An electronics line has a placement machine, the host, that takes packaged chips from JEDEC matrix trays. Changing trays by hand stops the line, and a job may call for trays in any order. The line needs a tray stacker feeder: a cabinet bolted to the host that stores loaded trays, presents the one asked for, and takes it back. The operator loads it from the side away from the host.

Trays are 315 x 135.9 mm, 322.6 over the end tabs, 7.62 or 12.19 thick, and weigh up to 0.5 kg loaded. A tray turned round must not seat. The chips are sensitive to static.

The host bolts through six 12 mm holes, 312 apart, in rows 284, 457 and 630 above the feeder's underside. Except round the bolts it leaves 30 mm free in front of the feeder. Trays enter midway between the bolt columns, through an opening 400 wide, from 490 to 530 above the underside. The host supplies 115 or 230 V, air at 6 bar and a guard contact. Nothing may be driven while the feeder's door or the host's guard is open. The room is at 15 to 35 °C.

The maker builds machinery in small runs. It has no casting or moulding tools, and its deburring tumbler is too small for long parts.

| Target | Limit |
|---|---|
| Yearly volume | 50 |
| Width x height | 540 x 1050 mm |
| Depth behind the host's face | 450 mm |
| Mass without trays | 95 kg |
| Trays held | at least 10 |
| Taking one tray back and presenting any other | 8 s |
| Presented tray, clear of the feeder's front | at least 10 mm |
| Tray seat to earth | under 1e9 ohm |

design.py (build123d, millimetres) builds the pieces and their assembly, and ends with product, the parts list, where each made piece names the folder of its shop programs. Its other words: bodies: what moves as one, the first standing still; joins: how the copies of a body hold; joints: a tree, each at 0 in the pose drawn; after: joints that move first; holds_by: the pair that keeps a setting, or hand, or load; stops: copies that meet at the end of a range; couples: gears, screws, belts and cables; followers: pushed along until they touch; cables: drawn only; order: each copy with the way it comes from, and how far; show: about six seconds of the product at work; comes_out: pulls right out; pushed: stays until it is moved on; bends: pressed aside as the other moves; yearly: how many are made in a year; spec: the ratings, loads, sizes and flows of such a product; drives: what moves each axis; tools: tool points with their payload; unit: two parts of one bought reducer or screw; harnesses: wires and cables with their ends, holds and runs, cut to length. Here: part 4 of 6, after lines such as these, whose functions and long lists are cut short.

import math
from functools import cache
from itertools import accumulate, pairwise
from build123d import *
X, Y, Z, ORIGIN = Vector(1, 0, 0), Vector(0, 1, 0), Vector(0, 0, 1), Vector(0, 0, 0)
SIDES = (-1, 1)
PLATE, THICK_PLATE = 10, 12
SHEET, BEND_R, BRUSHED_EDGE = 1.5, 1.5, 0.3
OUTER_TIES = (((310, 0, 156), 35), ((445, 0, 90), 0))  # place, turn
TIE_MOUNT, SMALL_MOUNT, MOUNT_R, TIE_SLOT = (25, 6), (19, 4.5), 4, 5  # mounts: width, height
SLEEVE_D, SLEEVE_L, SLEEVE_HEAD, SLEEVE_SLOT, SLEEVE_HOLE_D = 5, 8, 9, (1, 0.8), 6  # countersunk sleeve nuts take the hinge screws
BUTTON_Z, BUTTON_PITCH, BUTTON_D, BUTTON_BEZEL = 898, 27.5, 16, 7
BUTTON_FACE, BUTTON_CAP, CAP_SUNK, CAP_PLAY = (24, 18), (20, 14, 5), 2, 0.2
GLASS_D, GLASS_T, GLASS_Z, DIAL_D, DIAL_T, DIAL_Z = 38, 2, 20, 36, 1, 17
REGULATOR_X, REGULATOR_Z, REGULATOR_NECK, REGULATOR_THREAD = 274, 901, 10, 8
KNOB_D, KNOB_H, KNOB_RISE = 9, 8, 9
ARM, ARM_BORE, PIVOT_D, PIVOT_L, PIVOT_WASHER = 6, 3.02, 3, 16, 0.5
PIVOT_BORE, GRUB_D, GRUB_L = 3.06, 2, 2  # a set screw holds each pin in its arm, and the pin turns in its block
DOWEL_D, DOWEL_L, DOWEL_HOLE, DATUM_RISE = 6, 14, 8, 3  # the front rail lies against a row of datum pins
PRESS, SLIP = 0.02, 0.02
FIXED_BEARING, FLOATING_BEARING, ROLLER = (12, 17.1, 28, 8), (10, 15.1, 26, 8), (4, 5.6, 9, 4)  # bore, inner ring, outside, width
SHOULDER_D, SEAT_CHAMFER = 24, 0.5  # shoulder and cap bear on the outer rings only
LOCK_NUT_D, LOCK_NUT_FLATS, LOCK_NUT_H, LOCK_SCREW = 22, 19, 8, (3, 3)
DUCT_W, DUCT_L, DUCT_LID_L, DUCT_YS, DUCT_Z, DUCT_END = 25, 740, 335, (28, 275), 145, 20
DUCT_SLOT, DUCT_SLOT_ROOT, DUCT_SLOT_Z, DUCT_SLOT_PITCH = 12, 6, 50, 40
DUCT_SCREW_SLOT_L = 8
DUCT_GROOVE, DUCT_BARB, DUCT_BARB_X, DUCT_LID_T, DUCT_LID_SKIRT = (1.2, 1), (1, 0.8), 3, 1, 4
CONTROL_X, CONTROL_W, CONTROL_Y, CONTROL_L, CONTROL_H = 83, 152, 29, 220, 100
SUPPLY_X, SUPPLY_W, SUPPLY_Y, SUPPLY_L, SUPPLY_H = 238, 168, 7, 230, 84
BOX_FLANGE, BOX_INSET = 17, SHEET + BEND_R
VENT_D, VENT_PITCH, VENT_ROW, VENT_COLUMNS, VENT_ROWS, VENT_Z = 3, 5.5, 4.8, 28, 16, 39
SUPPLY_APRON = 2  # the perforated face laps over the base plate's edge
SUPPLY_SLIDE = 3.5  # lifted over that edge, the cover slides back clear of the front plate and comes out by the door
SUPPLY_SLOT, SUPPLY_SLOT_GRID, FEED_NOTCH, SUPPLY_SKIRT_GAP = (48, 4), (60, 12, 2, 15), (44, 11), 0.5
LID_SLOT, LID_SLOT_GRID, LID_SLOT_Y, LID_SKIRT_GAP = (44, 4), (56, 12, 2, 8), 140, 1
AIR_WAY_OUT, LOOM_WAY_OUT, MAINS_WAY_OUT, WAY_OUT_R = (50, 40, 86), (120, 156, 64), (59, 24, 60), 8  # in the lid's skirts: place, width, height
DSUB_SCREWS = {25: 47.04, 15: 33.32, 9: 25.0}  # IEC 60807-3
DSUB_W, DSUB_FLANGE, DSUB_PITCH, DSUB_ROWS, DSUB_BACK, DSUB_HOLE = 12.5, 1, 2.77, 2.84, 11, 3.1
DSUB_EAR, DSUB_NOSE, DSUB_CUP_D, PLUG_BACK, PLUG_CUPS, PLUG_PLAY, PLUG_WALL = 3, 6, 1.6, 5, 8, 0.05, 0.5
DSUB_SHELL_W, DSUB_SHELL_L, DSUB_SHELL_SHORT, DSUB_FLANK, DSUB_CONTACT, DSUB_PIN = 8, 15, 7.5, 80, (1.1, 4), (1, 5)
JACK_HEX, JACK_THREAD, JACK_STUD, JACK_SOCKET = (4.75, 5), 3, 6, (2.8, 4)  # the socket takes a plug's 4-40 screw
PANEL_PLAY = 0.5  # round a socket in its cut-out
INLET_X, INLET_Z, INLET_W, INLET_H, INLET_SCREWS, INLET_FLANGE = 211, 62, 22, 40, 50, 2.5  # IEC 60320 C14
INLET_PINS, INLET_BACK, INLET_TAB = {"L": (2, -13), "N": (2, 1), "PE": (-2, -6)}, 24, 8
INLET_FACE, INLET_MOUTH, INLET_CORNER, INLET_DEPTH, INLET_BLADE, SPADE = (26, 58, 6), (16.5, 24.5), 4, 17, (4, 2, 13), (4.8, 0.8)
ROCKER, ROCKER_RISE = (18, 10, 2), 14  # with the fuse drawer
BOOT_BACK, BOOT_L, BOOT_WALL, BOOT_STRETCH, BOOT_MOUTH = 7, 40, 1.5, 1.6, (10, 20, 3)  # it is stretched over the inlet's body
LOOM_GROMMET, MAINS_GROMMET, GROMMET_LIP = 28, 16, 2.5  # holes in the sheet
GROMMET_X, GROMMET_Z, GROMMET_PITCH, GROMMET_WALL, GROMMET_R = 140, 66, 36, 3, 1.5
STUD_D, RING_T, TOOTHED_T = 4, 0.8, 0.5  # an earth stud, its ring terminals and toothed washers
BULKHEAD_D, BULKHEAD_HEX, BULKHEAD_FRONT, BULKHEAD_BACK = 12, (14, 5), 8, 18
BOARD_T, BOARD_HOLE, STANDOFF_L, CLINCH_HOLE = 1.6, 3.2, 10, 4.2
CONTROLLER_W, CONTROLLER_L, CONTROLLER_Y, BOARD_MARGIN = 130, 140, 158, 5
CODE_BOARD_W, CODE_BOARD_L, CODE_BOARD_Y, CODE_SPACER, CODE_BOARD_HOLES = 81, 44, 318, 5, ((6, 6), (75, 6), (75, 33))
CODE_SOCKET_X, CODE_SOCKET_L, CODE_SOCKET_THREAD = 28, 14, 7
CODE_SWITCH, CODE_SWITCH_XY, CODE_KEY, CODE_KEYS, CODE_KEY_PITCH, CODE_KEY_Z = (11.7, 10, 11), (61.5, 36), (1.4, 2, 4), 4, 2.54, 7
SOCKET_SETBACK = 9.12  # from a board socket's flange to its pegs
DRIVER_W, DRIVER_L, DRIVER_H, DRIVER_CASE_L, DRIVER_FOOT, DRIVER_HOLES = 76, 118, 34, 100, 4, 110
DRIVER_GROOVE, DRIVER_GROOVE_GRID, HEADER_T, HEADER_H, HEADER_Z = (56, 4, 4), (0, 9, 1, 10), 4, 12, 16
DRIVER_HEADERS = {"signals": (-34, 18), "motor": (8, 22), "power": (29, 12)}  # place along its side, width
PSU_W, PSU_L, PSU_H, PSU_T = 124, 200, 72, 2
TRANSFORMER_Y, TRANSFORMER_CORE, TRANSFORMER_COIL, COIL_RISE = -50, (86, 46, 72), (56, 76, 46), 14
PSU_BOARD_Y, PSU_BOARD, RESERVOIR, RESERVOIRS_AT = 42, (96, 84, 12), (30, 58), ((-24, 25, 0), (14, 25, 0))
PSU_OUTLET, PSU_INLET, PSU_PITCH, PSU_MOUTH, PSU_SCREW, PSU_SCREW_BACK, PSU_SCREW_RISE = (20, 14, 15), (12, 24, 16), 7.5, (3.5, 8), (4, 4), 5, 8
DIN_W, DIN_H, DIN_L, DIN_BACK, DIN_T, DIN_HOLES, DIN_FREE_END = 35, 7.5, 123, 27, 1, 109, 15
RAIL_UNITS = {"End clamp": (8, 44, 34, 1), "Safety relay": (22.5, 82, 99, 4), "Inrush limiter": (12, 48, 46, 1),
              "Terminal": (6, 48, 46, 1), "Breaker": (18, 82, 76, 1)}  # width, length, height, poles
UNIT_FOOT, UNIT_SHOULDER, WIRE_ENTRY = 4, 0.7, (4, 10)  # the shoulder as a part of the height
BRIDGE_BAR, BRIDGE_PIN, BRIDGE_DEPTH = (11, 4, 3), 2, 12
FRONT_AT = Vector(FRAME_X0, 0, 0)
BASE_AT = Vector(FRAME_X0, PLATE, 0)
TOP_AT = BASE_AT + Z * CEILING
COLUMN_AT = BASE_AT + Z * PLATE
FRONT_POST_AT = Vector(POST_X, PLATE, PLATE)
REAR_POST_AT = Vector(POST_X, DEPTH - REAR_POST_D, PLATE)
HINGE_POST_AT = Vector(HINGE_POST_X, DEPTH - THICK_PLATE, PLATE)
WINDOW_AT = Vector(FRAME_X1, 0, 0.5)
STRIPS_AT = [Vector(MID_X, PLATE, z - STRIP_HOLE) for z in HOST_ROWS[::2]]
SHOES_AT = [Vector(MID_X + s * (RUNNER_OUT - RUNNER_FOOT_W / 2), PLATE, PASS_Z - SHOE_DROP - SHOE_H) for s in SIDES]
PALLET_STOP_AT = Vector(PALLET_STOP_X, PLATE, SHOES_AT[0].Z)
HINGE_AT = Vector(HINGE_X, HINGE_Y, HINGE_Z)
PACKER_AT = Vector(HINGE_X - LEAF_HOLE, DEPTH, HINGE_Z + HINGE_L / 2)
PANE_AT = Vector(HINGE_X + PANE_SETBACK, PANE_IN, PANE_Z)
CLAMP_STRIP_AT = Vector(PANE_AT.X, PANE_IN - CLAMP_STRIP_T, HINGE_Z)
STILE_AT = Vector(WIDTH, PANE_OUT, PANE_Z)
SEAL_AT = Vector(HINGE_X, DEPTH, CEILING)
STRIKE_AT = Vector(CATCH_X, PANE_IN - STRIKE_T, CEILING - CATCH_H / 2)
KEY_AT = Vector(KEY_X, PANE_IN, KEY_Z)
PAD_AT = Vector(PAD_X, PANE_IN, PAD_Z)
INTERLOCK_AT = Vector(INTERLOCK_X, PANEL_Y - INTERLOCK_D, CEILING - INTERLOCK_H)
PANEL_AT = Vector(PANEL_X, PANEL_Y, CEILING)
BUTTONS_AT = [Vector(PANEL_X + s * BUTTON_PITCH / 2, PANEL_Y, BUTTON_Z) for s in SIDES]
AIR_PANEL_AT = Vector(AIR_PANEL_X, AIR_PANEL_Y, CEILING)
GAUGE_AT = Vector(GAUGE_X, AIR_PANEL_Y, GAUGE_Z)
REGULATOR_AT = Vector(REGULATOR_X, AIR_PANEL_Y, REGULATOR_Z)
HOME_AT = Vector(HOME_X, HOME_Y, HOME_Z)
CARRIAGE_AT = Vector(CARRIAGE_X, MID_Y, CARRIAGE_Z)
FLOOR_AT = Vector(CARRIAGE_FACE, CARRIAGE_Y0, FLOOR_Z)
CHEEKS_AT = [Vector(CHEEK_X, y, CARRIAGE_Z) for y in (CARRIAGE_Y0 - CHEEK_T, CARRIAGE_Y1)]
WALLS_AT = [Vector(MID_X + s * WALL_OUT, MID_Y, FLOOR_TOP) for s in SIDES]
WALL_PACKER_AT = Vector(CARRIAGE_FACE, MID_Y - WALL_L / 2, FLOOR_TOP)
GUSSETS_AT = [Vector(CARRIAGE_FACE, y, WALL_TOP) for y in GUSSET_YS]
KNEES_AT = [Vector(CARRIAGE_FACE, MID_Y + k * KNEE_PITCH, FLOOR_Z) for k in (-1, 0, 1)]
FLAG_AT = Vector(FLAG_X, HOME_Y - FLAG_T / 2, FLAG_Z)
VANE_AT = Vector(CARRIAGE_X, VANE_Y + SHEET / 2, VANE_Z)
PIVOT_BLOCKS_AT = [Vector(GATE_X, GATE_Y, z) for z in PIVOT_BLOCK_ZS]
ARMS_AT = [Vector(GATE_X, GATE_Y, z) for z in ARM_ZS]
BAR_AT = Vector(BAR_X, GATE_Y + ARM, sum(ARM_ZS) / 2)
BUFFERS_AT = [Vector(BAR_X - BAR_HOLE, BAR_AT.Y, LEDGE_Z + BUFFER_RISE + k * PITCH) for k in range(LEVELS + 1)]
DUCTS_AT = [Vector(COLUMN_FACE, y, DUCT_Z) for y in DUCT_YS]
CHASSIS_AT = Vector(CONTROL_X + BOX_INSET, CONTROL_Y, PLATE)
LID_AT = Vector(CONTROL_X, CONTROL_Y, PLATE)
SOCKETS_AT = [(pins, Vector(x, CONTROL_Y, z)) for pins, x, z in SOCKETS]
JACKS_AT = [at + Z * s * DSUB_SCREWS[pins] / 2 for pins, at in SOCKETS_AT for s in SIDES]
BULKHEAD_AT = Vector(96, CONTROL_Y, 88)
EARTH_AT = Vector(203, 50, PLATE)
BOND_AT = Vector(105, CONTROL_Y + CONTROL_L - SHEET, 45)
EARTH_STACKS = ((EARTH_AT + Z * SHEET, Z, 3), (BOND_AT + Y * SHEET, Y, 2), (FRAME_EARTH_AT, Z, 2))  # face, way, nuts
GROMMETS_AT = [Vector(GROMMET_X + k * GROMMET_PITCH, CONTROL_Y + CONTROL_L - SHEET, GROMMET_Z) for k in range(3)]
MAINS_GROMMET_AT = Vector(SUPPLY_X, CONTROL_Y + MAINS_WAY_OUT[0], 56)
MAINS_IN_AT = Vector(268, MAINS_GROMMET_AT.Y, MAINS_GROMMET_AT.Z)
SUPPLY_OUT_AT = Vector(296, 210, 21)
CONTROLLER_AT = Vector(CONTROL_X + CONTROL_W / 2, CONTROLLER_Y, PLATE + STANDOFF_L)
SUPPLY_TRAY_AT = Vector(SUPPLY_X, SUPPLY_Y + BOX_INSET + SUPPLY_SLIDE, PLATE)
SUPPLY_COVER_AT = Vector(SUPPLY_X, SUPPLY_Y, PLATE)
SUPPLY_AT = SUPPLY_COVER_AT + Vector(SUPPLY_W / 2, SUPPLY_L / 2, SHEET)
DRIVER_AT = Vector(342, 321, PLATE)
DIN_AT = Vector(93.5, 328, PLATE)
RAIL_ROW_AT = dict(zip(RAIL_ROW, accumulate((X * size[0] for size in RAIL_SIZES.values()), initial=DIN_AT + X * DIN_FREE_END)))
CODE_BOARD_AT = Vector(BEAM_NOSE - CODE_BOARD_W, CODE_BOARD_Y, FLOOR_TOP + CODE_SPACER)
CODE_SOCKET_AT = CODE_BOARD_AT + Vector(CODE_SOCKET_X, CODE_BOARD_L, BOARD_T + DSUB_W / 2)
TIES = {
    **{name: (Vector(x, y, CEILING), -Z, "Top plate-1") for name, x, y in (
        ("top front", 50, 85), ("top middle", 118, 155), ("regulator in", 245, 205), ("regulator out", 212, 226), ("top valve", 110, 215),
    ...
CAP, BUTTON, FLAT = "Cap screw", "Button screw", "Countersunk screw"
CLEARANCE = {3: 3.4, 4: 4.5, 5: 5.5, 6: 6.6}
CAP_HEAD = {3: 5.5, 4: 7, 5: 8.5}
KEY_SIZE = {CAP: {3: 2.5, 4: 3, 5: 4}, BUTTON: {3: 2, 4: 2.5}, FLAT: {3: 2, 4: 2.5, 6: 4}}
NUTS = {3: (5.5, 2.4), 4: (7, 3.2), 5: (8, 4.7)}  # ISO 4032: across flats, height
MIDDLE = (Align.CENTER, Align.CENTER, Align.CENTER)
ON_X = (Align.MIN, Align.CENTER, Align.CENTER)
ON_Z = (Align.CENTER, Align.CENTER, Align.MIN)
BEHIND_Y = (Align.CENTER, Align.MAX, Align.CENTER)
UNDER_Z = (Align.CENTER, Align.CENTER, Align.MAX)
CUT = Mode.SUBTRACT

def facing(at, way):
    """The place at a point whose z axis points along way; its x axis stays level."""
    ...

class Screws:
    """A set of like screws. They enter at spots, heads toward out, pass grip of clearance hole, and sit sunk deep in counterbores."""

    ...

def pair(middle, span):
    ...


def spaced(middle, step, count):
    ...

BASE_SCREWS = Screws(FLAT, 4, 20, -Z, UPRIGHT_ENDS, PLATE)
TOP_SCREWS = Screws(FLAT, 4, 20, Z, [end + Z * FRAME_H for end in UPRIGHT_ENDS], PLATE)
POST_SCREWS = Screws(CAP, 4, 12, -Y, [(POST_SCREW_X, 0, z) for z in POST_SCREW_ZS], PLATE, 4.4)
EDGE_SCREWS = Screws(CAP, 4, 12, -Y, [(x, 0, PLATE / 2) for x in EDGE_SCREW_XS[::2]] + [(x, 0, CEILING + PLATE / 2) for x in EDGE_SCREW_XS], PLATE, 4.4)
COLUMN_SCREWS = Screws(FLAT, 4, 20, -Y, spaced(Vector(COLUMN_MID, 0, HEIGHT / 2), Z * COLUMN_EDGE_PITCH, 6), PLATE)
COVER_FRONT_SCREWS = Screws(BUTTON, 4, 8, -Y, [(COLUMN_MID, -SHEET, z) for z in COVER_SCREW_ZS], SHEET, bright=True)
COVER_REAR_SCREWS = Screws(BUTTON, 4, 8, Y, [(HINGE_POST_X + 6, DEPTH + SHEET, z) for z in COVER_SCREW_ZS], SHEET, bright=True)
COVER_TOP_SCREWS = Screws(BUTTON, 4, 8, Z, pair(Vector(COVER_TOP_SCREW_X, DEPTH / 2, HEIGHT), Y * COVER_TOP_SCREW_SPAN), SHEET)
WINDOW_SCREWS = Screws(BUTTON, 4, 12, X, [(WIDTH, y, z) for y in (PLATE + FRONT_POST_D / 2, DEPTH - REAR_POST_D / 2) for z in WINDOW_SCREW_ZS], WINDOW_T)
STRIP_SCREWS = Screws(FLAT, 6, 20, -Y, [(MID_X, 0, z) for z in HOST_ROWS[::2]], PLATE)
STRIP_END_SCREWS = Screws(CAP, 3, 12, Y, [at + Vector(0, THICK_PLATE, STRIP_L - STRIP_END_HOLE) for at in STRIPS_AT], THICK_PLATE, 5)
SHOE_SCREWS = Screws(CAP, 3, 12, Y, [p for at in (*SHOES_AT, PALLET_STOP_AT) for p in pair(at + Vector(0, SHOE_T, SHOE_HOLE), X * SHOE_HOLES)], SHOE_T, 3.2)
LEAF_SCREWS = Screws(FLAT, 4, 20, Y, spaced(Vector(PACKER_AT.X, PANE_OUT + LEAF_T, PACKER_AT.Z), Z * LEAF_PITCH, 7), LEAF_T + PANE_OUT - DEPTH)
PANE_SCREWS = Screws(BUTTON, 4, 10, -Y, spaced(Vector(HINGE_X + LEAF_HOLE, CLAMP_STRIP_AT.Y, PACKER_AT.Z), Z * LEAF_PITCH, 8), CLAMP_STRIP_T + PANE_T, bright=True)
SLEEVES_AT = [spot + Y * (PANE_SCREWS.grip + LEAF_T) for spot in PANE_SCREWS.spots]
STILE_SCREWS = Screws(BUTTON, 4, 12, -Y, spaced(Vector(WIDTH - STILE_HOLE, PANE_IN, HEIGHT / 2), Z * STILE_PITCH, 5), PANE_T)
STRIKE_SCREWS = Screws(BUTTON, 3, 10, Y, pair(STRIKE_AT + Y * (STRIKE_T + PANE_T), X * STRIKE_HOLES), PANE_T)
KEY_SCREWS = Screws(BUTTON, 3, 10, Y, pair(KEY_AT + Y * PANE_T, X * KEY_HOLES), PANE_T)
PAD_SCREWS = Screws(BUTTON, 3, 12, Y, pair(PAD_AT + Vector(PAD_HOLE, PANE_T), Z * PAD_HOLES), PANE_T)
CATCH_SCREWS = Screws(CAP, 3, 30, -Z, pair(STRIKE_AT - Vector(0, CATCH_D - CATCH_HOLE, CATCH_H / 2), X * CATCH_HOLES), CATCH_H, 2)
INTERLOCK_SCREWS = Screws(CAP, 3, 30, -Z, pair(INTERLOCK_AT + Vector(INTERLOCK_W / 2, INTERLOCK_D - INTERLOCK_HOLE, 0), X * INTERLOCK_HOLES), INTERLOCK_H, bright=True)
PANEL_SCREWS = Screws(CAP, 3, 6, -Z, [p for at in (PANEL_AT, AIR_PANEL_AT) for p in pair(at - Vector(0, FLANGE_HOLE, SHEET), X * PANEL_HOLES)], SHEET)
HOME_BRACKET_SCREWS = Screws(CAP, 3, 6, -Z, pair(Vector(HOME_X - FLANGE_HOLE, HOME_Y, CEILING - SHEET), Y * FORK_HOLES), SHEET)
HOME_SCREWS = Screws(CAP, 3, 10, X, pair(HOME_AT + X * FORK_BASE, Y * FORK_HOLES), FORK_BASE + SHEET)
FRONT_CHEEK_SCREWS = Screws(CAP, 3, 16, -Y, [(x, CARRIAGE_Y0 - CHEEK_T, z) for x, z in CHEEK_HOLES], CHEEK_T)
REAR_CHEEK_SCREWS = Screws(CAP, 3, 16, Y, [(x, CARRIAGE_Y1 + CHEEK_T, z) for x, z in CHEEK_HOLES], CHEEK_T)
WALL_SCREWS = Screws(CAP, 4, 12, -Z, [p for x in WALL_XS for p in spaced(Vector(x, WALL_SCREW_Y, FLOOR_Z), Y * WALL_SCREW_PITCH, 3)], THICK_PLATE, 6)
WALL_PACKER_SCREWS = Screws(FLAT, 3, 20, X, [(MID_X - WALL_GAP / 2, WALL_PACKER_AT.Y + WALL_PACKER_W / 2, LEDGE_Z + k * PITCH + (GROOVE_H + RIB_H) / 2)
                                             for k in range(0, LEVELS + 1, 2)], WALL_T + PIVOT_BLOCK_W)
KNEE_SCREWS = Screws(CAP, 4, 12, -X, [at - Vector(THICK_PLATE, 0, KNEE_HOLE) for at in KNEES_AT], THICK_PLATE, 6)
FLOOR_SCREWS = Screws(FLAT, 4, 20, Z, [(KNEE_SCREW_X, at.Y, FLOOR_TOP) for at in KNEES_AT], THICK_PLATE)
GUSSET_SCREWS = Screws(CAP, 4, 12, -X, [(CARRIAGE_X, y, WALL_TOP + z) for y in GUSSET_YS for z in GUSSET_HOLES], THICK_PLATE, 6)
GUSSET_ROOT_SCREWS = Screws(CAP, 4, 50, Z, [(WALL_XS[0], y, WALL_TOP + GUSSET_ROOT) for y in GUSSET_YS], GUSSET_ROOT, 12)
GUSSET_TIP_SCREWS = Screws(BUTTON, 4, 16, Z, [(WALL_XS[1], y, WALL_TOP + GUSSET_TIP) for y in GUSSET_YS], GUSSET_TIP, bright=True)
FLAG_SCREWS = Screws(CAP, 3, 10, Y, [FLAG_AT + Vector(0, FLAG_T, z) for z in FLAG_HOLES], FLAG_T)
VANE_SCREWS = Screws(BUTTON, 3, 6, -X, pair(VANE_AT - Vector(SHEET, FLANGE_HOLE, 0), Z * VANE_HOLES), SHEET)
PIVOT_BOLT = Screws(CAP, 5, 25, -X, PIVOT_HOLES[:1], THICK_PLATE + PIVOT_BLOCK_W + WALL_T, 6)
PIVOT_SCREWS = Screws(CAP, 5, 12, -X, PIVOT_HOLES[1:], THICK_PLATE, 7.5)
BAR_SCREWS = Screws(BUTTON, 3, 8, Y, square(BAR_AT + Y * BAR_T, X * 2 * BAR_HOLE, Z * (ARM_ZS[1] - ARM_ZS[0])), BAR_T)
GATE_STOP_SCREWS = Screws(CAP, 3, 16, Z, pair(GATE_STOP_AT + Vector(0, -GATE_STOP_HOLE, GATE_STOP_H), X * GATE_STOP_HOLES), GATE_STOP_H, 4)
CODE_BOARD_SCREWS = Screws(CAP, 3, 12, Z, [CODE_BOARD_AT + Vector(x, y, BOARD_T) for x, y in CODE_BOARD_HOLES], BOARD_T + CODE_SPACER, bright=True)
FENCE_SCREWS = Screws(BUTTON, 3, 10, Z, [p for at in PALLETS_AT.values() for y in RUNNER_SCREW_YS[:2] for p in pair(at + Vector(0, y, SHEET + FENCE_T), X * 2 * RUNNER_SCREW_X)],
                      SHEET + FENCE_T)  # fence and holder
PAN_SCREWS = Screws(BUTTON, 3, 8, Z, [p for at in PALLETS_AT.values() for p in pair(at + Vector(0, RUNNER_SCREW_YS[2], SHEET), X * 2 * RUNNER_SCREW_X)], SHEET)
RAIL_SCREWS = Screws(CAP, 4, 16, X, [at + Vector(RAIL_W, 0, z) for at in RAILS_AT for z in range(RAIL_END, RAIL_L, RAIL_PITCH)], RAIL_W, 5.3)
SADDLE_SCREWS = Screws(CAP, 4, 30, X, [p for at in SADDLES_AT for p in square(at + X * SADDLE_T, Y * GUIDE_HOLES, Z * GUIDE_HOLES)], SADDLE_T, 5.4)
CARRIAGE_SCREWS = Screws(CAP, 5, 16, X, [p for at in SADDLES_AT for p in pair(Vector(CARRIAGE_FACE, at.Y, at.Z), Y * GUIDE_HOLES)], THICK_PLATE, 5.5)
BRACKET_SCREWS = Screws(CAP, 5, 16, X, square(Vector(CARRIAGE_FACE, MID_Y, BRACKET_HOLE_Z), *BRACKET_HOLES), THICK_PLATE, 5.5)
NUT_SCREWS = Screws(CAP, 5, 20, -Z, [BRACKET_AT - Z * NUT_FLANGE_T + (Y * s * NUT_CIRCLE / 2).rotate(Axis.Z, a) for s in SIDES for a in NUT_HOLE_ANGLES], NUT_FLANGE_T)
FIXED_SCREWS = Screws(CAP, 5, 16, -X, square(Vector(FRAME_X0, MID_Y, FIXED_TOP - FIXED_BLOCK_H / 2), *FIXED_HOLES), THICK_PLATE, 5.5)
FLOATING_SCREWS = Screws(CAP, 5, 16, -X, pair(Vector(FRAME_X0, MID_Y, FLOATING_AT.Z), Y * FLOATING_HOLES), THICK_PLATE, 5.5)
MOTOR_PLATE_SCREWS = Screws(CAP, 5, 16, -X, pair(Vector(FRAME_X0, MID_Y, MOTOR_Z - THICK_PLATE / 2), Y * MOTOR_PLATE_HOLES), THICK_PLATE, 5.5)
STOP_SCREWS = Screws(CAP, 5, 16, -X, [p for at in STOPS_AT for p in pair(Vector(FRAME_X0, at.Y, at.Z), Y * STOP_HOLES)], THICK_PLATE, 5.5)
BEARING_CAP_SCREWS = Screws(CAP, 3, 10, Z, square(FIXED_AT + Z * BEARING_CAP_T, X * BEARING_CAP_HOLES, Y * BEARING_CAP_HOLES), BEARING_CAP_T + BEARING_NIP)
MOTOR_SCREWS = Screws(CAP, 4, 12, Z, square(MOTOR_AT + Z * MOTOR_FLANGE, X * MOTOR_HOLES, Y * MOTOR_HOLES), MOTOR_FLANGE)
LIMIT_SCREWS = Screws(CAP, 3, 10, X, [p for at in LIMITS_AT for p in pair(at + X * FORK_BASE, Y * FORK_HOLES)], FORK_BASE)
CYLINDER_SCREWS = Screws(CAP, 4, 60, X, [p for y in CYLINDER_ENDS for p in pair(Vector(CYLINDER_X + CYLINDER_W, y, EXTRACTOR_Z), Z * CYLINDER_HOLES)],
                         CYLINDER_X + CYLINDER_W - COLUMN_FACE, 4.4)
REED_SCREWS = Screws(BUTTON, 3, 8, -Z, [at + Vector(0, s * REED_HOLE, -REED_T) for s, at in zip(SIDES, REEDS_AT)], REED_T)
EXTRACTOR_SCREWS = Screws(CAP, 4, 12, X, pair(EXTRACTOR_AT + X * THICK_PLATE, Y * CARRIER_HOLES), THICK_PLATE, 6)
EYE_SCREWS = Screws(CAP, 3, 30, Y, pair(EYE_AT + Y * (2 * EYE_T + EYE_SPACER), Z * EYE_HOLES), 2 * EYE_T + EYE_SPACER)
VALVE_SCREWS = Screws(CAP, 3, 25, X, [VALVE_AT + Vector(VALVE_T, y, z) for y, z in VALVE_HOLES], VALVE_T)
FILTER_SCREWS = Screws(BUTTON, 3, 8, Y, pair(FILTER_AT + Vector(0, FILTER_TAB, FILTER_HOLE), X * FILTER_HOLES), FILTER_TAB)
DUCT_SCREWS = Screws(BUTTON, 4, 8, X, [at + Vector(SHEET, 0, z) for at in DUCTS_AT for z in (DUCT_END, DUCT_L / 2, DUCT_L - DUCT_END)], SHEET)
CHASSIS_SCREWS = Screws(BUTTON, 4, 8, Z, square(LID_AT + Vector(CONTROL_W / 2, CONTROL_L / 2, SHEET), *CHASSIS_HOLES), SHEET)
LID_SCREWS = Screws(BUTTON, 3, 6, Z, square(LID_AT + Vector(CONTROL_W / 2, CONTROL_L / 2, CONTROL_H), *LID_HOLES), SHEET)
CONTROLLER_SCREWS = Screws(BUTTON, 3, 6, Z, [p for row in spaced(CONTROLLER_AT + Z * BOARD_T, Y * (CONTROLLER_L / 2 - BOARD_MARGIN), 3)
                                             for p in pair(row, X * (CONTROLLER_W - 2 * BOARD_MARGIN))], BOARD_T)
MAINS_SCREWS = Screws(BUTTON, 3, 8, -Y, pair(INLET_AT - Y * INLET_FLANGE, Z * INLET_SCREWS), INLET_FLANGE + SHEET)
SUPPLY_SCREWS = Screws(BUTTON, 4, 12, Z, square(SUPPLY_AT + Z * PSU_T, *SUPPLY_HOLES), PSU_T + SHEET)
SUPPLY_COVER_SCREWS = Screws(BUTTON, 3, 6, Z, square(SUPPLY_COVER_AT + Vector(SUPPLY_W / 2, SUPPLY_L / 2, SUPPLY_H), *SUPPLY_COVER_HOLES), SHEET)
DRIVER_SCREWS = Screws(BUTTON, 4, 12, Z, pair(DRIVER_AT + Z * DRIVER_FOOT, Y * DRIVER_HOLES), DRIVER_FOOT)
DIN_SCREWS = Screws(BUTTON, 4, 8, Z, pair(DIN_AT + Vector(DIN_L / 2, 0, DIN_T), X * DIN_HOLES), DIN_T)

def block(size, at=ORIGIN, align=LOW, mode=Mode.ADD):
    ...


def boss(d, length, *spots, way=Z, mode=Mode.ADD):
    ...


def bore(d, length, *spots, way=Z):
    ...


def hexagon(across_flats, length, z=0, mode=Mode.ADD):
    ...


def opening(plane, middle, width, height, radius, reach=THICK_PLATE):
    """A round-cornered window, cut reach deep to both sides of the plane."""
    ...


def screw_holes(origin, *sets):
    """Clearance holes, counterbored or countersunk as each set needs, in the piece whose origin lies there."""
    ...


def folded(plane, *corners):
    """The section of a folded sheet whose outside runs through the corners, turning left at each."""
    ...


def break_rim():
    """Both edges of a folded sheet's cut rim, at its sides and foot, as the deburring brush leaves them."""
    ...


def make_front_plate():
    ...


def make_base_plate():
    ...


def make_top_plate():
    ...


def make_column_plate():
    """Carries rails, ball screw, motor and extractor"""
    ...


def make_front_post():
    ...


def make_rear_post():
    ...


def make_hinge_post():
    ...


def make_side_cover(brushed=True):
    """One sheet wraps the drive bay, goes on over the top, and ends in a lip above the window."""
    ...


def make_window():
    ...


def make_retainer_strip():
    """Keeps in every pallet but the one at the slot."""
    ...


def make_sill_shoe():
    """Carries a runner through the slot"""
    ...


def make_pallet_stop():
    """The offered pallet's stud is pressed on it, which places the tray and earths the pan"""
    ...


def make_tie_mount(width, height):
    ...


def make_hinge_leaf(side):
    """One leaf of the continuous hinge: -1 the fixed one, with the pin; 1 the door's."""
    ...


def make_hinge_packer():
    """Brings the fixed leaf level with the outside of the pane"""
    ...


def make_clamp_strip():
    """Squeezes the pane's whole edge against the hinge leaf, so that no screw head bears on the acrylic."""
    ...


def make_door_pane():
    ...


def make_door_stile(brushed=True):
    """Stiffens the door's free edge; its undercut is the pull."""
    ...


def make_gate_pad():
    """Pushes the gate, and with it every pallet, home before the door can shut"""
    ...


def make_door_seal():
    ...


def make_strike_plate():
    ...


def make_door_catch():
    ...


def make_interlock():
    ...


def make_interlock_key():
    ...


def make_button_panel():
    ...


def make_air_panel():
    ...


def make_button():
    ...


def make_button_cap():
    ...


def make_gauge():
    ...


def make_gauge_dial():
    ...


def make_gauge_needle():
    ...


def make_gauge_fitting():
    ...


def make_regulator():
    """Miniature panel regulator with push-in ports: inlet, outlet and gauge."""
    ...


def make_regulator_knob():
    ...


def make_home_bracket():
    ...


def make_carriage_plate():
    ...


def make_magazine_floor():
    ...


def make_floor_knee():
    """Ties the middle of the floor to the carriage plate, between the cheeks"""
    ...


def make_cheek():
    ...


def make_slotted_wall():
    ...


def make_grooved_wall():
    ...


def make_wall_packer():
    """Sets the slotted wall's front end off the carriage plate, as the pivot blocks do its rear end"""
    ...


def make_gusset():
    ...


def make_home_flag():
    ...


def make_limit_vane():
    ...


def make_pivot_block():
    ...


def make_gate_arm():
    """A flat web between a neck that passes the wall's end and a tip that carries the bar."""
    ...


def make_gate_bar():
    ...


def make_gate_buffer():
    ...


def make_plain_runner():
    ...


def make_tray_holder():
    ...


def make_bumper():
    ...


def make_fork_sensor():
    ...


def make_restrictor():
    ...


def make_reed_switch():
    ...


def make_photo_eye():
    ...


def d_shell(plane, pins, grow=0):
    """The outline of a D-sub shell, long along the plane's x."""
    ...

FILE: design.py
def make_control_chassis():
    top = CONTROL_H - SHEET
    with BuildPart() as chassis:
        extrude(folded(Plane.YZ, (BOX_FLANGE, top), (0, top), (0, 0), (CONTROL_L, 0), (CONTROL_L, top), (CONTROL_L - BOX_FLANGE, top)), CONTROL_W - 2 * BOX_INSET, dir=X)
        for pins, at in SOCKETS_AT:
            extrude(d_shell(Plane(at - CHASSIS_AT, x_dir=Z, z_dir=-Y), pins, PANEL_PLAY), -SHEET, mode=CUT)
        bore(DSUB_HOLE, SHEET, *[at - CHASSIS_AT for at in JACKS_AT], way=Y)
        opening(Plane.XZ, (INLET_X - CHASSIS_AT.X, INLET_Z - PLATE), INLET_W + 2 * PANEL_PLAY, INLET_H + 2 * PANEL_PLAY, 2 * PANEL_PLAY, SHEET)
        screw_holes(CHASSIS_AT, CHASSIS_SCREWS, MAINS_SCREWS)
        with Locations(LID_SCREWS.places(SHEET, CHASSIS_AT) + CONTROLLER_SCREWS.places(BOARD_T + STANDOFF_L, CHASSIS_AT)):
            Hole(CLINCH_HOLE / 2, SHEET)
        bore(STUD_D, SHEET, EARTH_AT - CHASSIS_AT)
        bore(STUD_D, SHEET, BOND_AT - CHASSIS_AT, way=Y)
        bore(BULKHEAD_D + 0.2, SHEET, BULKHEAD_AT - CHASSIS_AT, way=Y)
        bore(LOOM_GROMMET, SHEET, *[at - CHASSIS_AT for at in GROMMETS_AT], way=Y)
    return chassis.part


def make_control_lid():
    with BuildPart() as lid:
        extrude(folded(Plane.XZ, (CONTROL_W, LID_SKIRT_GAP), (CONTROL_W, CONTROL_H), (0, CONTROL_H), (0, LID_SKIRT_GAP)), CONTROL_L, dir=Y)
        for x, (y, width, height) in ((0, AIR_WAY_OUT), (0, LOOM_WAY_OUT), (CONTROL_W, MAINS_WAY_OUT)):
            opening(Plane.YZ.offset(x), (y, 0), width, 2 * height, WAY_OUT_R)
        with BuildSketch(Plane.XY.offset(CONTROL_H)):
            with Locations((CONTROL_W / 2, LID_SLOT_Y)), GridLocations(*LID_SLOT_GRID):
                SlotOverall(*LID_SLOT)
        extrude(amount=-SHEET, mode=CUT)
        screw_holes(LID_AT, LID_SCREWS)
    return lid.part


def make_supply_tray():
    top = SUPPLY_H - SHEET
    with BuildPart() as tray:
        extrude(folded(Plane.XZ, (BOX_FLANGE, top), (0, top), (0, 0), (SUPPLY_W, 0), (SUPPLY_W, top), (SUPPLY_W - BOX_FLANGE, top)),
                SUPPLY_L - 2 * BOX_INSET - SUPPLY_SLIDE, dir=Y)
        bore(MAINS_GROMMET, SHEET, MAINS_GROMMET_AT - SUPPLY_TRAY_AT, way=X)
        screw_holes(SUPPLY_TRAY_AT, SUPPLY_SCREWS)
        with Locations(SUPPLY_COVER_SCREWS.places(SHEET, SUPPLY_TRAY_AT)):
            Hole(CLINCH_HOLE / 2, SHEET)
    return tray.part


def make_perforated_cover(brushed=True):
    with BuildPart() as cover:
        extrude(folded(Plane.YZ, (SUPPLY_L, SUPPLY_SKIRT_GAP), (SUPPLY_L, SUPPLY_H), (0, SUPPLY_H), (0, -SUPPLY_APRON)), SUPPLY_W, dir=X)
        with BuildSketch(Plane.XZ.offset(-SUPPLY_L)):  # way out for the 24 V feed, too narrow for a finger
            with Locations((SUPPLY_OUT_AT.X - SUPPLY_X, SUPPLY_SKIRT_GAP)):
                SlotOverall(*FEED_NOTCH, rotation=90)
        extrude(amount=SHEET, mode=CUT)
        if brushed:
            break_rim()
        screw_holes(SUPPLY_COVER_AT, SUPPLY_COVER_SCREWS)
        with Locations(Plane.XZ), Locations(pair(Vector(SUPPLY_W / 2, VENT_Z), Vector(VENT_PITCH / 2, VENT_ROW))):
            with GridLocations(VENT_PITCH, 2 * VENT_ROW, VENT_COLUMNS, VENT_ROWS // 2):
                Hole(VENT_D / 2, 2 * SHEET)
        with BuildSketch(Plane.XY.offset(SUPPLY_H)):
            with Locations((SUPPLY_W / 2, SUPPLY_L / 2)), GridLocations(*SUPPLY_SLOT_GRID):
                SlotOverall(*SUPPLY_SLOT)
        extrude(amount=-SHEET, mode=CUT)
    return cover.part


def make_power_supply():
    """Open-frame linear supply"""
    outlet, inlet = SUPPLY_OUT_AT - SUPPLY_AT, MAINS_IN_AT - SUPPLY_AT
    with BuildPart() as supply:
        block((PSU_W, PSU_L, PSU_T), align=ON_Z)
        block((PSU_T, PSU_L, PSU_H), X * (PSU_W - PSU_T) / 2, ON_Z)
        block(TRANSFORMER_CORE, Y * TRANSFORMER_Y, ON_Z)
        block(TRANSFORMER_COIL, (0, TRANSFORMER_Y, COIL_RISE), ON_Z)
        block(PSU_BOARD, Y * PSU_BOARD_Y, ON_Z)
        boss(*RESERVOIR, *RESERVOIRS_AT)
        block(PSU_OUTLET, outlet, BEHIND_Y)  # shrouded screw terminals
        block(PSU_INLET, inlet, ON_X)
        for mouths, way in ((pair(outlet, X * PSU_PITCH), -Y), (spaced(inlet, Y * PSU_PITCH, 3), X)):
            bore(*PSU_MOUTH, *mouths, way=way)
            bore(*PSU_SCREW, *[mouth + way * PSU_SCREW_BACK + Z * PSU_SCREW_RISE for mouth in mouths], way=-Z)
        screw_holes(SUPPLY_AT, SUPPLY_SCREWS)
    return supply.part


def contact(pins, number):
    """Where a D-sub's contact lies, along and across its shell; the long row counts first."""
    row = number > (pins + 1) // 2
    return Vector((number - 1 - row * pins / 2 - (pins - 1) / 4) * DSUB_PITCH, (row - 0.5) * DSUB_ROWS)


def contacts(pins):
    return [contact(pins, k + 1) for k in range(pins)]


def d_flange(pins):
    with BuildSketch() as flange:
        RectangleRounded(DSUB_SCREWS[pins] + 2 * DSUB_EAR, DSUB_W, 1)
        with Locations(pair(ORIGIN, X * DSUB_SCREWS[pins])):
            Circle(DSUB_HOLE / 2, mode=CUT)
    extrude(flange.sketch, DSUB_FLANGE)


def make_socket(pins):
    mouth = DSUB_FLANGE + DSUB_NOSE
    with BuildPart() as socket:
        d_flange(pins)
        extrude(d_shell(Plane.XY.offset(mouth), pins), -DSUB_SHELL_L)
        bore(*DSUB_CONTACT, *[at + Z * mouth for at in contacts(pins)], way=-Z)
        boss(DSUB_CUP_D, DSUB_BACK, *contacts(pins), way=-Z)  # solder cups
    return socket.part


def make_panel_plug(pins):
    """The 24 V level port has pins, so that its cable can't go into the 5 V parallel port"""
    mouth = Plane.XY.offset(DSUB_FLANGE + DSUB_NOSE)
    with BuildPart() as plug:
        d_flange(pins)
        extrude(d_shell(mouth, pins), -DSUB_SHELL_L)
        extrude(d_shell(mouth, pins, PLUG_PLAY + PLUG_WALL), -DSUB_NOSE)
        extrude(d_shell(mouth, pins, PLUG_PLAY), -DSUB_NOSE, mode=CUT)
        boss(*DSUB_PIN, *[at + Z * DSUB_FLANGE for at in contacts(pins)])
        boss(DSUB_CUP_D, DSUB_BACK, *contacts(pins), way=-Z)  # solder cups
    return plug.part


def make_jack_post():
    with BuildPart() as post:
        hexagon(*JACK_HEX)
        boss(JACK_THREAD, JACK_STUD, way=-Z)
        bore(*JACK_SOCKET, Z * JACK_HEX[1], way=-Z)
    return post.part

def make_mains_inlet():
    with BuildPart() as inlet:
        with BuildSketch():
            RectangleRounded(*INLET_FACE)
        extrude(amount=INLET_FLANGE)
        block((INLET_W, INLET_H, INLET_BACK), align=UNDER_Z)
        with BuildSketch(Plane.XY.offset(INLET_FLANGE)) as mouth:
            with Locations((0, INLET_PINS["PE"][1])):
                Rectangle(*INLET_MOUTH)
            chamfer(mouth.vertices().group_by(Axis.X)[0], INLET_CORNER)
        extrude(amount=-INLET_DEPTH, mode=CUT)
        block(INLET_BLADE, [(x, y, INLET_FLANGE - INLET_DEPTH) for x, y in INLET_PINS.values()], ON_Z)
        block((*SPADE, INLET_TAB), [(x, y, -INLET_BACK) for x, y in INLET_PINS.values()], UNDER_Z)
        block(ROCKER, (0, ROCKER_RISE, INLET_FLANGE), ON_Z)
        bore(CLEARANCE[3], INLET_FLANGE, *pair(ORIGIN, Y * INLET_SCREWS))
    return inlet.part


def make_inlet_boot():
    """Covers the inlet's live tabs, and keeps in a lead that comes off"""
    with BuildPart() as boot:
        with BuildSketch():
            RectangleRounded(INLET_W + 2 * BOOT_WALL, INLET_H + 2 * BOOT_WALL, BOOT_WALL)
        extrude(amount=-BOOT_L)
        block((INLET_W - BOOT_STRETCH, INLET_H - BOOT_STRETCH, BOOT_L - BOOT_WALL), align=UNDER_Z, mode=CUT)
        opening(Plane.XY.offset(-BOOT_L), (0, INLET_PINS["PE"][1]), *BOOT_MOUTH, BOOT_WALL)
    return boot.part


def make_controller_board():
    with BuildPart() as board:
        block((CONTROLLER_W, CONTROLLER_L, BOARD_T), align=ON_Z)
        with Locations(CONTROLLER_SCREWS.places(0, CONTROLLER_AT)):
            Hole(BOARD_HOLE / 2)
    return board.part


def make_code_board():
    with BuildPart() as board:
        block((CODE_BOARD_W, CODE_BOARD_L, BOARD_T))
        with Locations(CODE_BOARD_SCREWS.places(0, CODE_BOARD_AT)):
            Hole(BOARD_HOLE / 2)
        with Locations(pair(CODE_SOCKET_AT - CODE_BOARD_AT - Y * SOCKET_SETBACK, X * DSUB_SCREWS[25])):
            Hole(BOARD_HOLE / 2)
    return board.part


def make_code_socket():
    with BuildPart() as socket:
        block((DSUB_SCREWS[25] + 2 * DSUB_EAR, DSUB_W, CODE_SOCKET_L), align=UNDER_Z)
        extrude(d_shell(Plane.XY, 25), -DSUB_NOSE, mode=CUT)
        bore(JACK_THREAD, CODE_SOCKET_THREAD, *pair(ORIGIN, X * DSUB_SCREWS[25]), way=-Z)
    return socket.part


def plug_body(inset, mode=Mode.ADD):
    extrude(d_shell(Plane.XY.offset(PLUG_BACK), 25, -inset), PANEL_PLAY - PLUG_BACK - DSUB_NOSE, mode=mode)


def make_code_plug():
    with BuildPart() as shell:
        d_flange(25)
        plug_body(PLUG_PLAY)
        plug_body(PLUG_PLAY + PLUG_WALL, CUT)
    return shell.part


def make_code_plug_insert():
    """The insulator, with its solder cups."""
    with BuildPart() as insert:
        plug_body(PLUG_PLAY + PLUG_WALL)
        boss(DSUB_CUP_D, PLUG_CUPS, *contacts(25))
    return insert.part


def make_code_switch():
    with BuildPart() as switch:
        block(CODE_SWITCH, align=ON_Z)
        block(CODE_KEY, spaced(Vector(0, CODE_SWITCH[1] / 2, CODE_KEY_Z), X * CODE_KEY_PITCH, CODE_KEYS), MIDDLE, CUT)
    return switch.part


def driver_header(name):
    return Vector(-DRIVER_W / 2 - HEADER_T, DRIVER_HEADERS[name][0], HEADER_Z)


def make_stepper_driver():
    with BuildPart() as driver:
        block((DRIVER_W, DRIVER_L, DRIVER_FOOT), align=ON_Z)
        block((DRIVER_W, DRIVER_CASE_L, DRIVER_H), align=ON_Z)
        for name, (_, width) in DRIVER_HEADERS.items():
            block((HEADER_T, width, HEADER_H), driver_header(name), ON_X)
        with Locations(Z * DRIVER_H), GridLocations(*DRIVER_GROOVE_GRID):
            Box(*DRIVER_GROOVE, mode=CUT)
        screw_holes(DRIVER_AT, DRIVER_SCREWS)
    return driver.part


def make_din_rail():
    with BuildPart() as rail:
        block((DIN_L, DIN_BACK, DIN_H), Y * -DIN_BACK / 2)
        block((DIN_L, DIN_W, DIN_T), (0, -DIN_W / 2, DIN_H - DIN_T))
        block((DIN_L, DIN_BACK - 2 * DIN_T, DIN_H), (0, DIN_T - DIN_BACK / 2, DIN_T), mode=CUT)
        screw_holes(DIN_AT, DIN_SCREWS)
    return rail.part


def wire_entries(size, side):
    """The mouths of a rail unit's terminals on its front (-1) or rear (1) shoulder."""
    width, length, height, poles = size
    return [Vector((pole + 0.5) * width / poles, side * 0.375 * length, UNIT_SHOULDER * height) for pole in range(poles)]


def make_rail_unit(kind):
    """A breaker, relay, limiter, terminal or end clamp, with the foot that grips the rail; wires go in from above."""
    width, length, height, _ = size = RAIL_UNITS[kind]
    with BuildPart() as unit:
        block((width, length, UNIT_SHOULDER * height - UNIT_FOOT), (0, -length / 2, UNIT_FOOT))
        block((width, length / 2, height - UNIT_FOOT), (0, -length / 4, UNIT_FOOT))
        block((width, DIN_W - 1.2, DIN_H), (0, 0.6 - DIN_W / 2, 0), mode=CUT)
        block((width, DIN_W, DIN_T), (0, -DIN_W / 2, DIN_H - DIN_T), mode=CUT)
        bore(*WIRE_ENTRY, *wire_entries(size, -1), *wire_entries(size, 1), way=-Z)
        if kind == "Terminal":
            bore(BRIDGE_PIN, BRIDGE_DEPTH + 1, (width / 2, 0, height), way=-Z)
    return unit.part


def make_terminal_bridge():
    pitch = RAIL_UNITS["Terminal"][0]
    with BuildPart() as bridge:
        block(BRIDGE_BAR, align=ON_Z)
        boss(BRIDGE_PIN + PRESS, BRIDGE_DEPTH, *pair(ORIGIN, X * pitch), way=-Z)
    return bridge.part


def make_grommet(hole):
    with BuildPart() as grommet:
        boss(hole + 2 * GROMMET_LIP, GROMMET_LIP, Z * -GROMMET_LIP, Z * SHEET)
        boss(hole, SHEET)
        Hole(hole / 2 - GROMMET_WALL)
        rims = grommet.edges().group_by(Axis.Z)
        fillet(rims[0] + rims[-1], GROMMET_R)
    return grommet.part


def make_duct():
    """Slotted wiring duct"""
    with BuildPart() as duct:
        block((DUCT_W, DUCT_W, DUCT_L), Y * -DUCT_W / 2)
        block((DUCT_W, DUCT_W - 2 * SHEET, DUCT_L), (SHEET, SHEET - DUCT_W / 2, 0), mode=CUT)
        block((DUCT_W, DUCT_W, DUCT_SLOT), [(DUCT_SLOT_ROOT, 0, z) for z in range(DUCT_SLOT_Z, DUCT_L - DUCT_END, DUCT_SLOT_PITCH)], ON_X, CUT)
        block((*DUCT_GROOVE, DUCT_L), pair(X * (DUCT_W - DUCT_BARB_X), Y * DUCT_W), ON_Z, CUT)
        screw_holes(DUCTS_AT[0], DUCT_SCREWS)
        with BuildSketch(Plane.YZ):  # the middle screw places it; the end ones stand in slots, so that it can grow
            with Locations((0, DUCT_END), (0, DUCT_L - DUCT_END)):
                SlotOverall(DUCT_SCREW_SLOT_L, CLEARANCE[DUCT_SCREWS.d], rotation=90)
        extrude(amount=SHEET, mode=CUT)
    return duct.part


def make_duct_lid():
    with BuildPart() as lid:
        block((DUCT_LID_SKIRT + DUCT_LID_T, DUCT_W + 2 * DUCT_LID_T, DUCT_LID_L), X * (DUCT_LID_T - DUCT_LID_SKIRT) / 2, ON_Z)
        block((DUCT_LID_SKIRT, DUCT_W, DUCT_LID_L), X * -DUCT_LID_SKIRT / 2, ON_Z, CUT)
        block((*DUCT_BARB, DUCT_LID_L), pair(X * -DUCT_BARB_X, Y * DUCT_W), ON_Z)
    return lid.part


# Standard parts


@cache
def make_screw(kind, d, length):
    with BuildPart() as screw:
        boss(d, length, way=-Z)
        chamfer(screw.edges().sort_by(Axis.Z)[0], 0.12 * d)
        if kind == CAP:
            top = d
            boss(CAP_HEAD[d], top)
            chamfer(screw.edges().sort_by(Axis.Z)[-1], 0.1 * d)
        elif kind == BUTTON:
            top = 0.55 * d
            with BuildSketch(Plane.XZ):
                with BuildLine():
                    rim = Polyline((0.39 * d, top), (0, top), (0, 0), (0.95 * d, 0), (0.95 * d, 0.08 * d))
                    RadiusArc(rim @ 0, rim @ 1, 1.1 * d)
                make_face()
            revolve()
        else:
            top = 0
            Cone(d / 2, 1.12 * d, 0.62 * d, align=UNDER_Z)
        hexagon(KEY_SIZE[kind][d], -0.4 * d, top, CUT)
    return screw.part


def make_nut(d, across_flats, height):
    with BuildPart() as nut:
        hexagon(across_flats, height)
        Hole(d / 2)
    return nut.part


def make_ring(inside, outside, length):
    with BuildPart() as ring:
        boss(outside, length)
        Hole(inside / 2)
    return ring.part


def make_round(d, length, edge=0.3):
    with BuildPart() as piece:
        boss(d, length)
        chamfer(piece.edges().filter_by(GeomType.CIRCLE), edge)
    return piece.part


def make_rod(d, length):
    with BuildPart() as rod:
        boss(d, length, way=-Z)
        chamfer(rod.edges().filter_by(GeomType.CIRCLE), 0.12 * d)
    return rod.part


def make_set_screw(d, length):
    with BuildPart() as screw:
        add(make_rod(d, length))
        hexagon(0.45 * d, -0.4 * d, mode=CUT)
    return screw.part


def make_clinch_nut():
    with BuildPart() as nut:
        boss(6.3, 1.5)
        boss(CLINCH_HOLE, 0.9, way=-Z)
        Hole(1.5)
    return nut.part


def make_e_clip(groove, thickness, outside, mouth_width):
    with BuildPart() as clip:
        boss(outside, thickness)
        Hole(groove / 2)
        block((outside / 2, mouth_width, 2 * thickness), align=ON_X, mode=CUT)
    return clip.part


def make_sleeve_nut():
    with BuildPart() as nut:
        boss(SLEEVE_D, SLEEVE_L, way=-Z)
        Cone(SLEEVE_D / 2, SLEEVE_HEAD / 2, (SLEEVE_HEAD - SLEEVE_D) / 2, align=UNDER_Z)
        Hole(PANE_SCREWS.d / 2)
        block((SLEEVE_HEAD, *SLEEVE_SLOT), align=UNDER_Z, mode=CUT)
    return nut.part


def make_lock_nut():
    """Its set screw presses a brass pad on the thread, so that the reversing screw can't shake it loose."""
    set_screw = Vector(0, LOCK_NUT_D / 2, LOCK_NUT_H / 2)
    with BuildPart() as nut:
        boss(LOCK_NUT_D, LOCK_NUT_H)
        block((LOCK_NUT_FLATS, 2 * LOCK_NUT_D, LOCK_NUT_H), align=ON_Z, mode=Mode.INTERSECT)
        Hole(FIXED_BEARING[0] / 2)
        bore(*LOCK_SCREW, set_screw, way=-Y)
        add(placed(make_set_screw(*LOCK_SCREW), [set_screw - Y * SEAT_CHAMFER], Y))
    return nut.part


def placed(piece, spots, way=Z):
    return [facing(at, way) * piece for at in spots]


def behind(piece, screws, depth):
    """A nut, washer or spacer on each screw of a set, from that depth onward."""
    return placed(piece, [spot - screws.out * depth for spot in screws.spots], -screws.out)


def nut_stack(face, way, count):
    """The seats on an earth stud: each takes a toothed washer and a nut, and lies on the ring terminal of the nut before."""
    return [face + way * k * (TOOTHED_T + NUTS[4][1] + RING_T) for k in range(count)]


def on_earth_studs(piece, rise=0):
    return [facing(seat + way * rise, way) * piece for face, way, count in EARTH_STACKS for seat in nut_stack(face, way, count)]


def on_rail(kind):
    return placed(make_rail_unit(kind), [at for name, at in RAIL_ROW_AT.items() if name.startswith(kind)])


def all_screws(name):
    return [place * make_screw(s.kind, s.d, s.length) for s in Screws.kinds[name] for place in s.places(s.sunk)]


if __name__ == "__main__":
    pivot_block, pivot_pin, dowel, bumper = make_pivot_block(), make_round(PIVOT_D, PIVOT_L), make_round(DOWEL_D, DOWEL_L), make_bumper()
    plain_runner, tray_holder = make_plain_runner(), make_tray_holder()
    nut_m3, nut_m4, clinch_nut, jack_post = make_nut(3, *NUTS[3]), make_nut(4, *NUTS[4]), make_clinch_nut(), make_jack_post()
    tie_mount, small_mount, button_cap, restrictor = make_tie_mount(*TIE_MOUNT), make_tie_mount(*SMALL_MOUNT), make_button_cap(), make_restrictor()
    fork_sensor, reed_switch, earth_stud = make_fork_sensor(), make_reed_switch(), make_round(STUD_D, 16, 0.1)
    button, photo_eye = make_button(), make_photo_eye()
    ports = [Plane(at, x_dir=Z, z_dir=-Y).location for _, at in SOCKETS_AT]
    assembly = Compound(children=[
        Location(BASE_AT) * make_base_plate(),  # Base plate-1
        Location(FRONT_AT) * make_front_plate(),  # Front plate-1
        Location(TOP_AT) * make_top_plate(),  # Top plate-1
        Location(COLUMN_AT) * make_column_plate(),  # Column plate-1
        Location(FRONT_POST_AT) * make_front_post(),  # Front post-1
        Location(REAR_POST_AT) * make_rear_post(),  # Rear post-1
        Location(HINGE_POST_AT) * make_hinge_post(),  # Hinge post-1
        Location(ORIGIN) * make_side_cover(),  # Side cover-1
        Location(WINDOW_AT) * make_window(),  # Window-1
        *placed(make_retainer_strip(), STRIPS_AT),  # Retainer strip
        *placed(make_sill_shoe(), SHOES_AT),  # Sill shoe
        Location(PALLET_STOP_AT) * make_pallet_stop(),  # Pallet stop-1
        *[facing(at, -Y) * Rot(Z=turn) * tie_mount for at, turn in OUTER_TIES],  # Tie mount
        *[facing(at, way) * small_mount for at, way, _ in TIES.values()],  # Small tie mount

        Location(HINGE_AT) * make_hinge_leaf(-1),  # Hinge fixed leaf-1
        Location(HINGE_AT) * make_hinge_leaf(1),  # Hinge door leaf-1
        Location(PACKER_AT) * make_hinge_packer(),  # Hinge packer-1
        Location(PANE_AT) * make_door_pane(),  # Door pane-1
        Location(CLAMP_STRIP_AT) * make_clamp_strip(),  # Clamp strip-1
        *placed(make_sleeve_nut(), SLEEVES_AT, Y),  # Sleeve nut
        Location(STILE_AT) * make_door_stile(),  # Door stile-1
        Location(PAD_AT) * make_gate_pad(),  # Gate pad-1
        Location(SEAL_AT) * make_door_seal(),  # Door seal-1
        Location(STRIKE_AT) * make_strike_plate(),  # Strike plate-1
        Location(STRIKE_AT) * make_door_catch(),  # Magnetic catch-1
        Location(INTERLOCK_AT) * make_interlock(),  # Interlock switch-1
        Location(KEY_AT) * make_interlock_key(),  # Interlock key-1
        Location(PANEL_AT) * make_button_panel(),  # Button panel-1
        facing(BUTTONS_AT[0], Y) * button,  # Start push button-1
        facing(BUTTONS_AT[1], Y) * button,  # Stop push button-1
        facing(BUTTONS_AT[0] + Y * (BUTTON_BEZEL - CAP_SUNK), Y) * button_cap,  # Start cap-1
        facing(BUTTONS_AT[1] + Y * (BUTTON_BEZEL - CAP_SUNK), Y) * button_cap,  # Stop cap-1
        *placed(make_nut(BUTTON_D, 19, 4), [at - Y * SHEET for at in BUTTONS_AT], -Y),  # Button nut
        Location(AIR_PANEL_AT) * make_air_panel(),  # Air panel-1
        facing(GAUGE_AT, Y) * make_gauge(),  # Gauge case-1
        facing(GAUGE_AT + Y * DIAL_Z, Y) * make_gauge_dial(),  # Gauge dial-1
        facing(GAUGE_AT + Y * (DIAL_Z + DIAL_T), Y) * make_gauge_needle(),  # Gauge needle-1
        facing(GAUGE_AT + Y * GLASS_Z, Y) * make_round(GLASS_D, GLASS_T),  # Gauge glass-1
        facing(GAUGE_AT - Y * SHEET, -Y) * make_gauge_fitting(),  # Gauge fitting-1
        facing(REGULATOR_AT, Y) * make_regulator(),  # Regulator-1
        facing(REGULATOR_AT + Y * KNOB_RISE, Y) * make_regulator_knob(),  # Regulator knob-1
        facing(REGULATOR_AT, Y) * make_nut(REGULATOR_NECK, 12, 3),  # Regulator nut-1
        Location(HOME_AT) * make_home_bracket(),  # Home bracket-1

        Location(CARRIAGE_AT) * make_carriage_plate(),  # Carriage plate-1
        Location(FLOOR_AT) * make_magazine_floor(),  # Magazine floor-1
        *placed(make_floor_knee(), KNEES_AT),  # Floor knee
        *placed(make_cheek(), CHEEKS_AT),  # Cheek
        Location(WALLS_AT[0]) * make_slotted_wall(),  # Slotted wall-1
        Location(WALLS_AT[1]) * make_grooved_wall(),  # Grooved wall-1
        Location(WALL_PACKER_AT) * make_wall_packer(),  # Wall packer-1
        *placed(make_gusset(), GUSSETS_AT),  # Gusset
        Location(FLAG_AT) * make_home_flag(),  # Home flag-1
        Location(VANE_AT) * make_limit_vane(),  # Limit vane-1
        *[Location(at, (0, 90 - 90 * s, 0)) * pivot_block for s, at in zip(SIDES, PIVOT_BLOCKS_AT)],  # Pivot block
        *[facing(at + Z * s * ARM / 2, Z * -s) * pivot_pin for s, at in zip(SIDES, ARMS_AT)],  # Pivot pin
        *placed(make_ring(3.2, 7, PIVOT_WASHER), [at - Z * (s * (ARM + PIVOT_WASHER) + PIVOT_WASHER) / 2 for s, at in zip(SIDES, ARMS_AT)]),  # Pivot washer
        *placed(make_gate_arm(), ARMS_AT),  # Gate arm
        *placed(make_set_screw(GRUB_D, GRUB_L), [at + Y * (PIVOT_D / 2 + GRUB_L) for at in ARMS_AT], Y),  # Set screw
        Location(BAR_AT) * make_gate_bar(),  # Gate bar-1

        *placed(make_gate_buffer(), BUFFERS_AT, -Y),  # Gate buffer
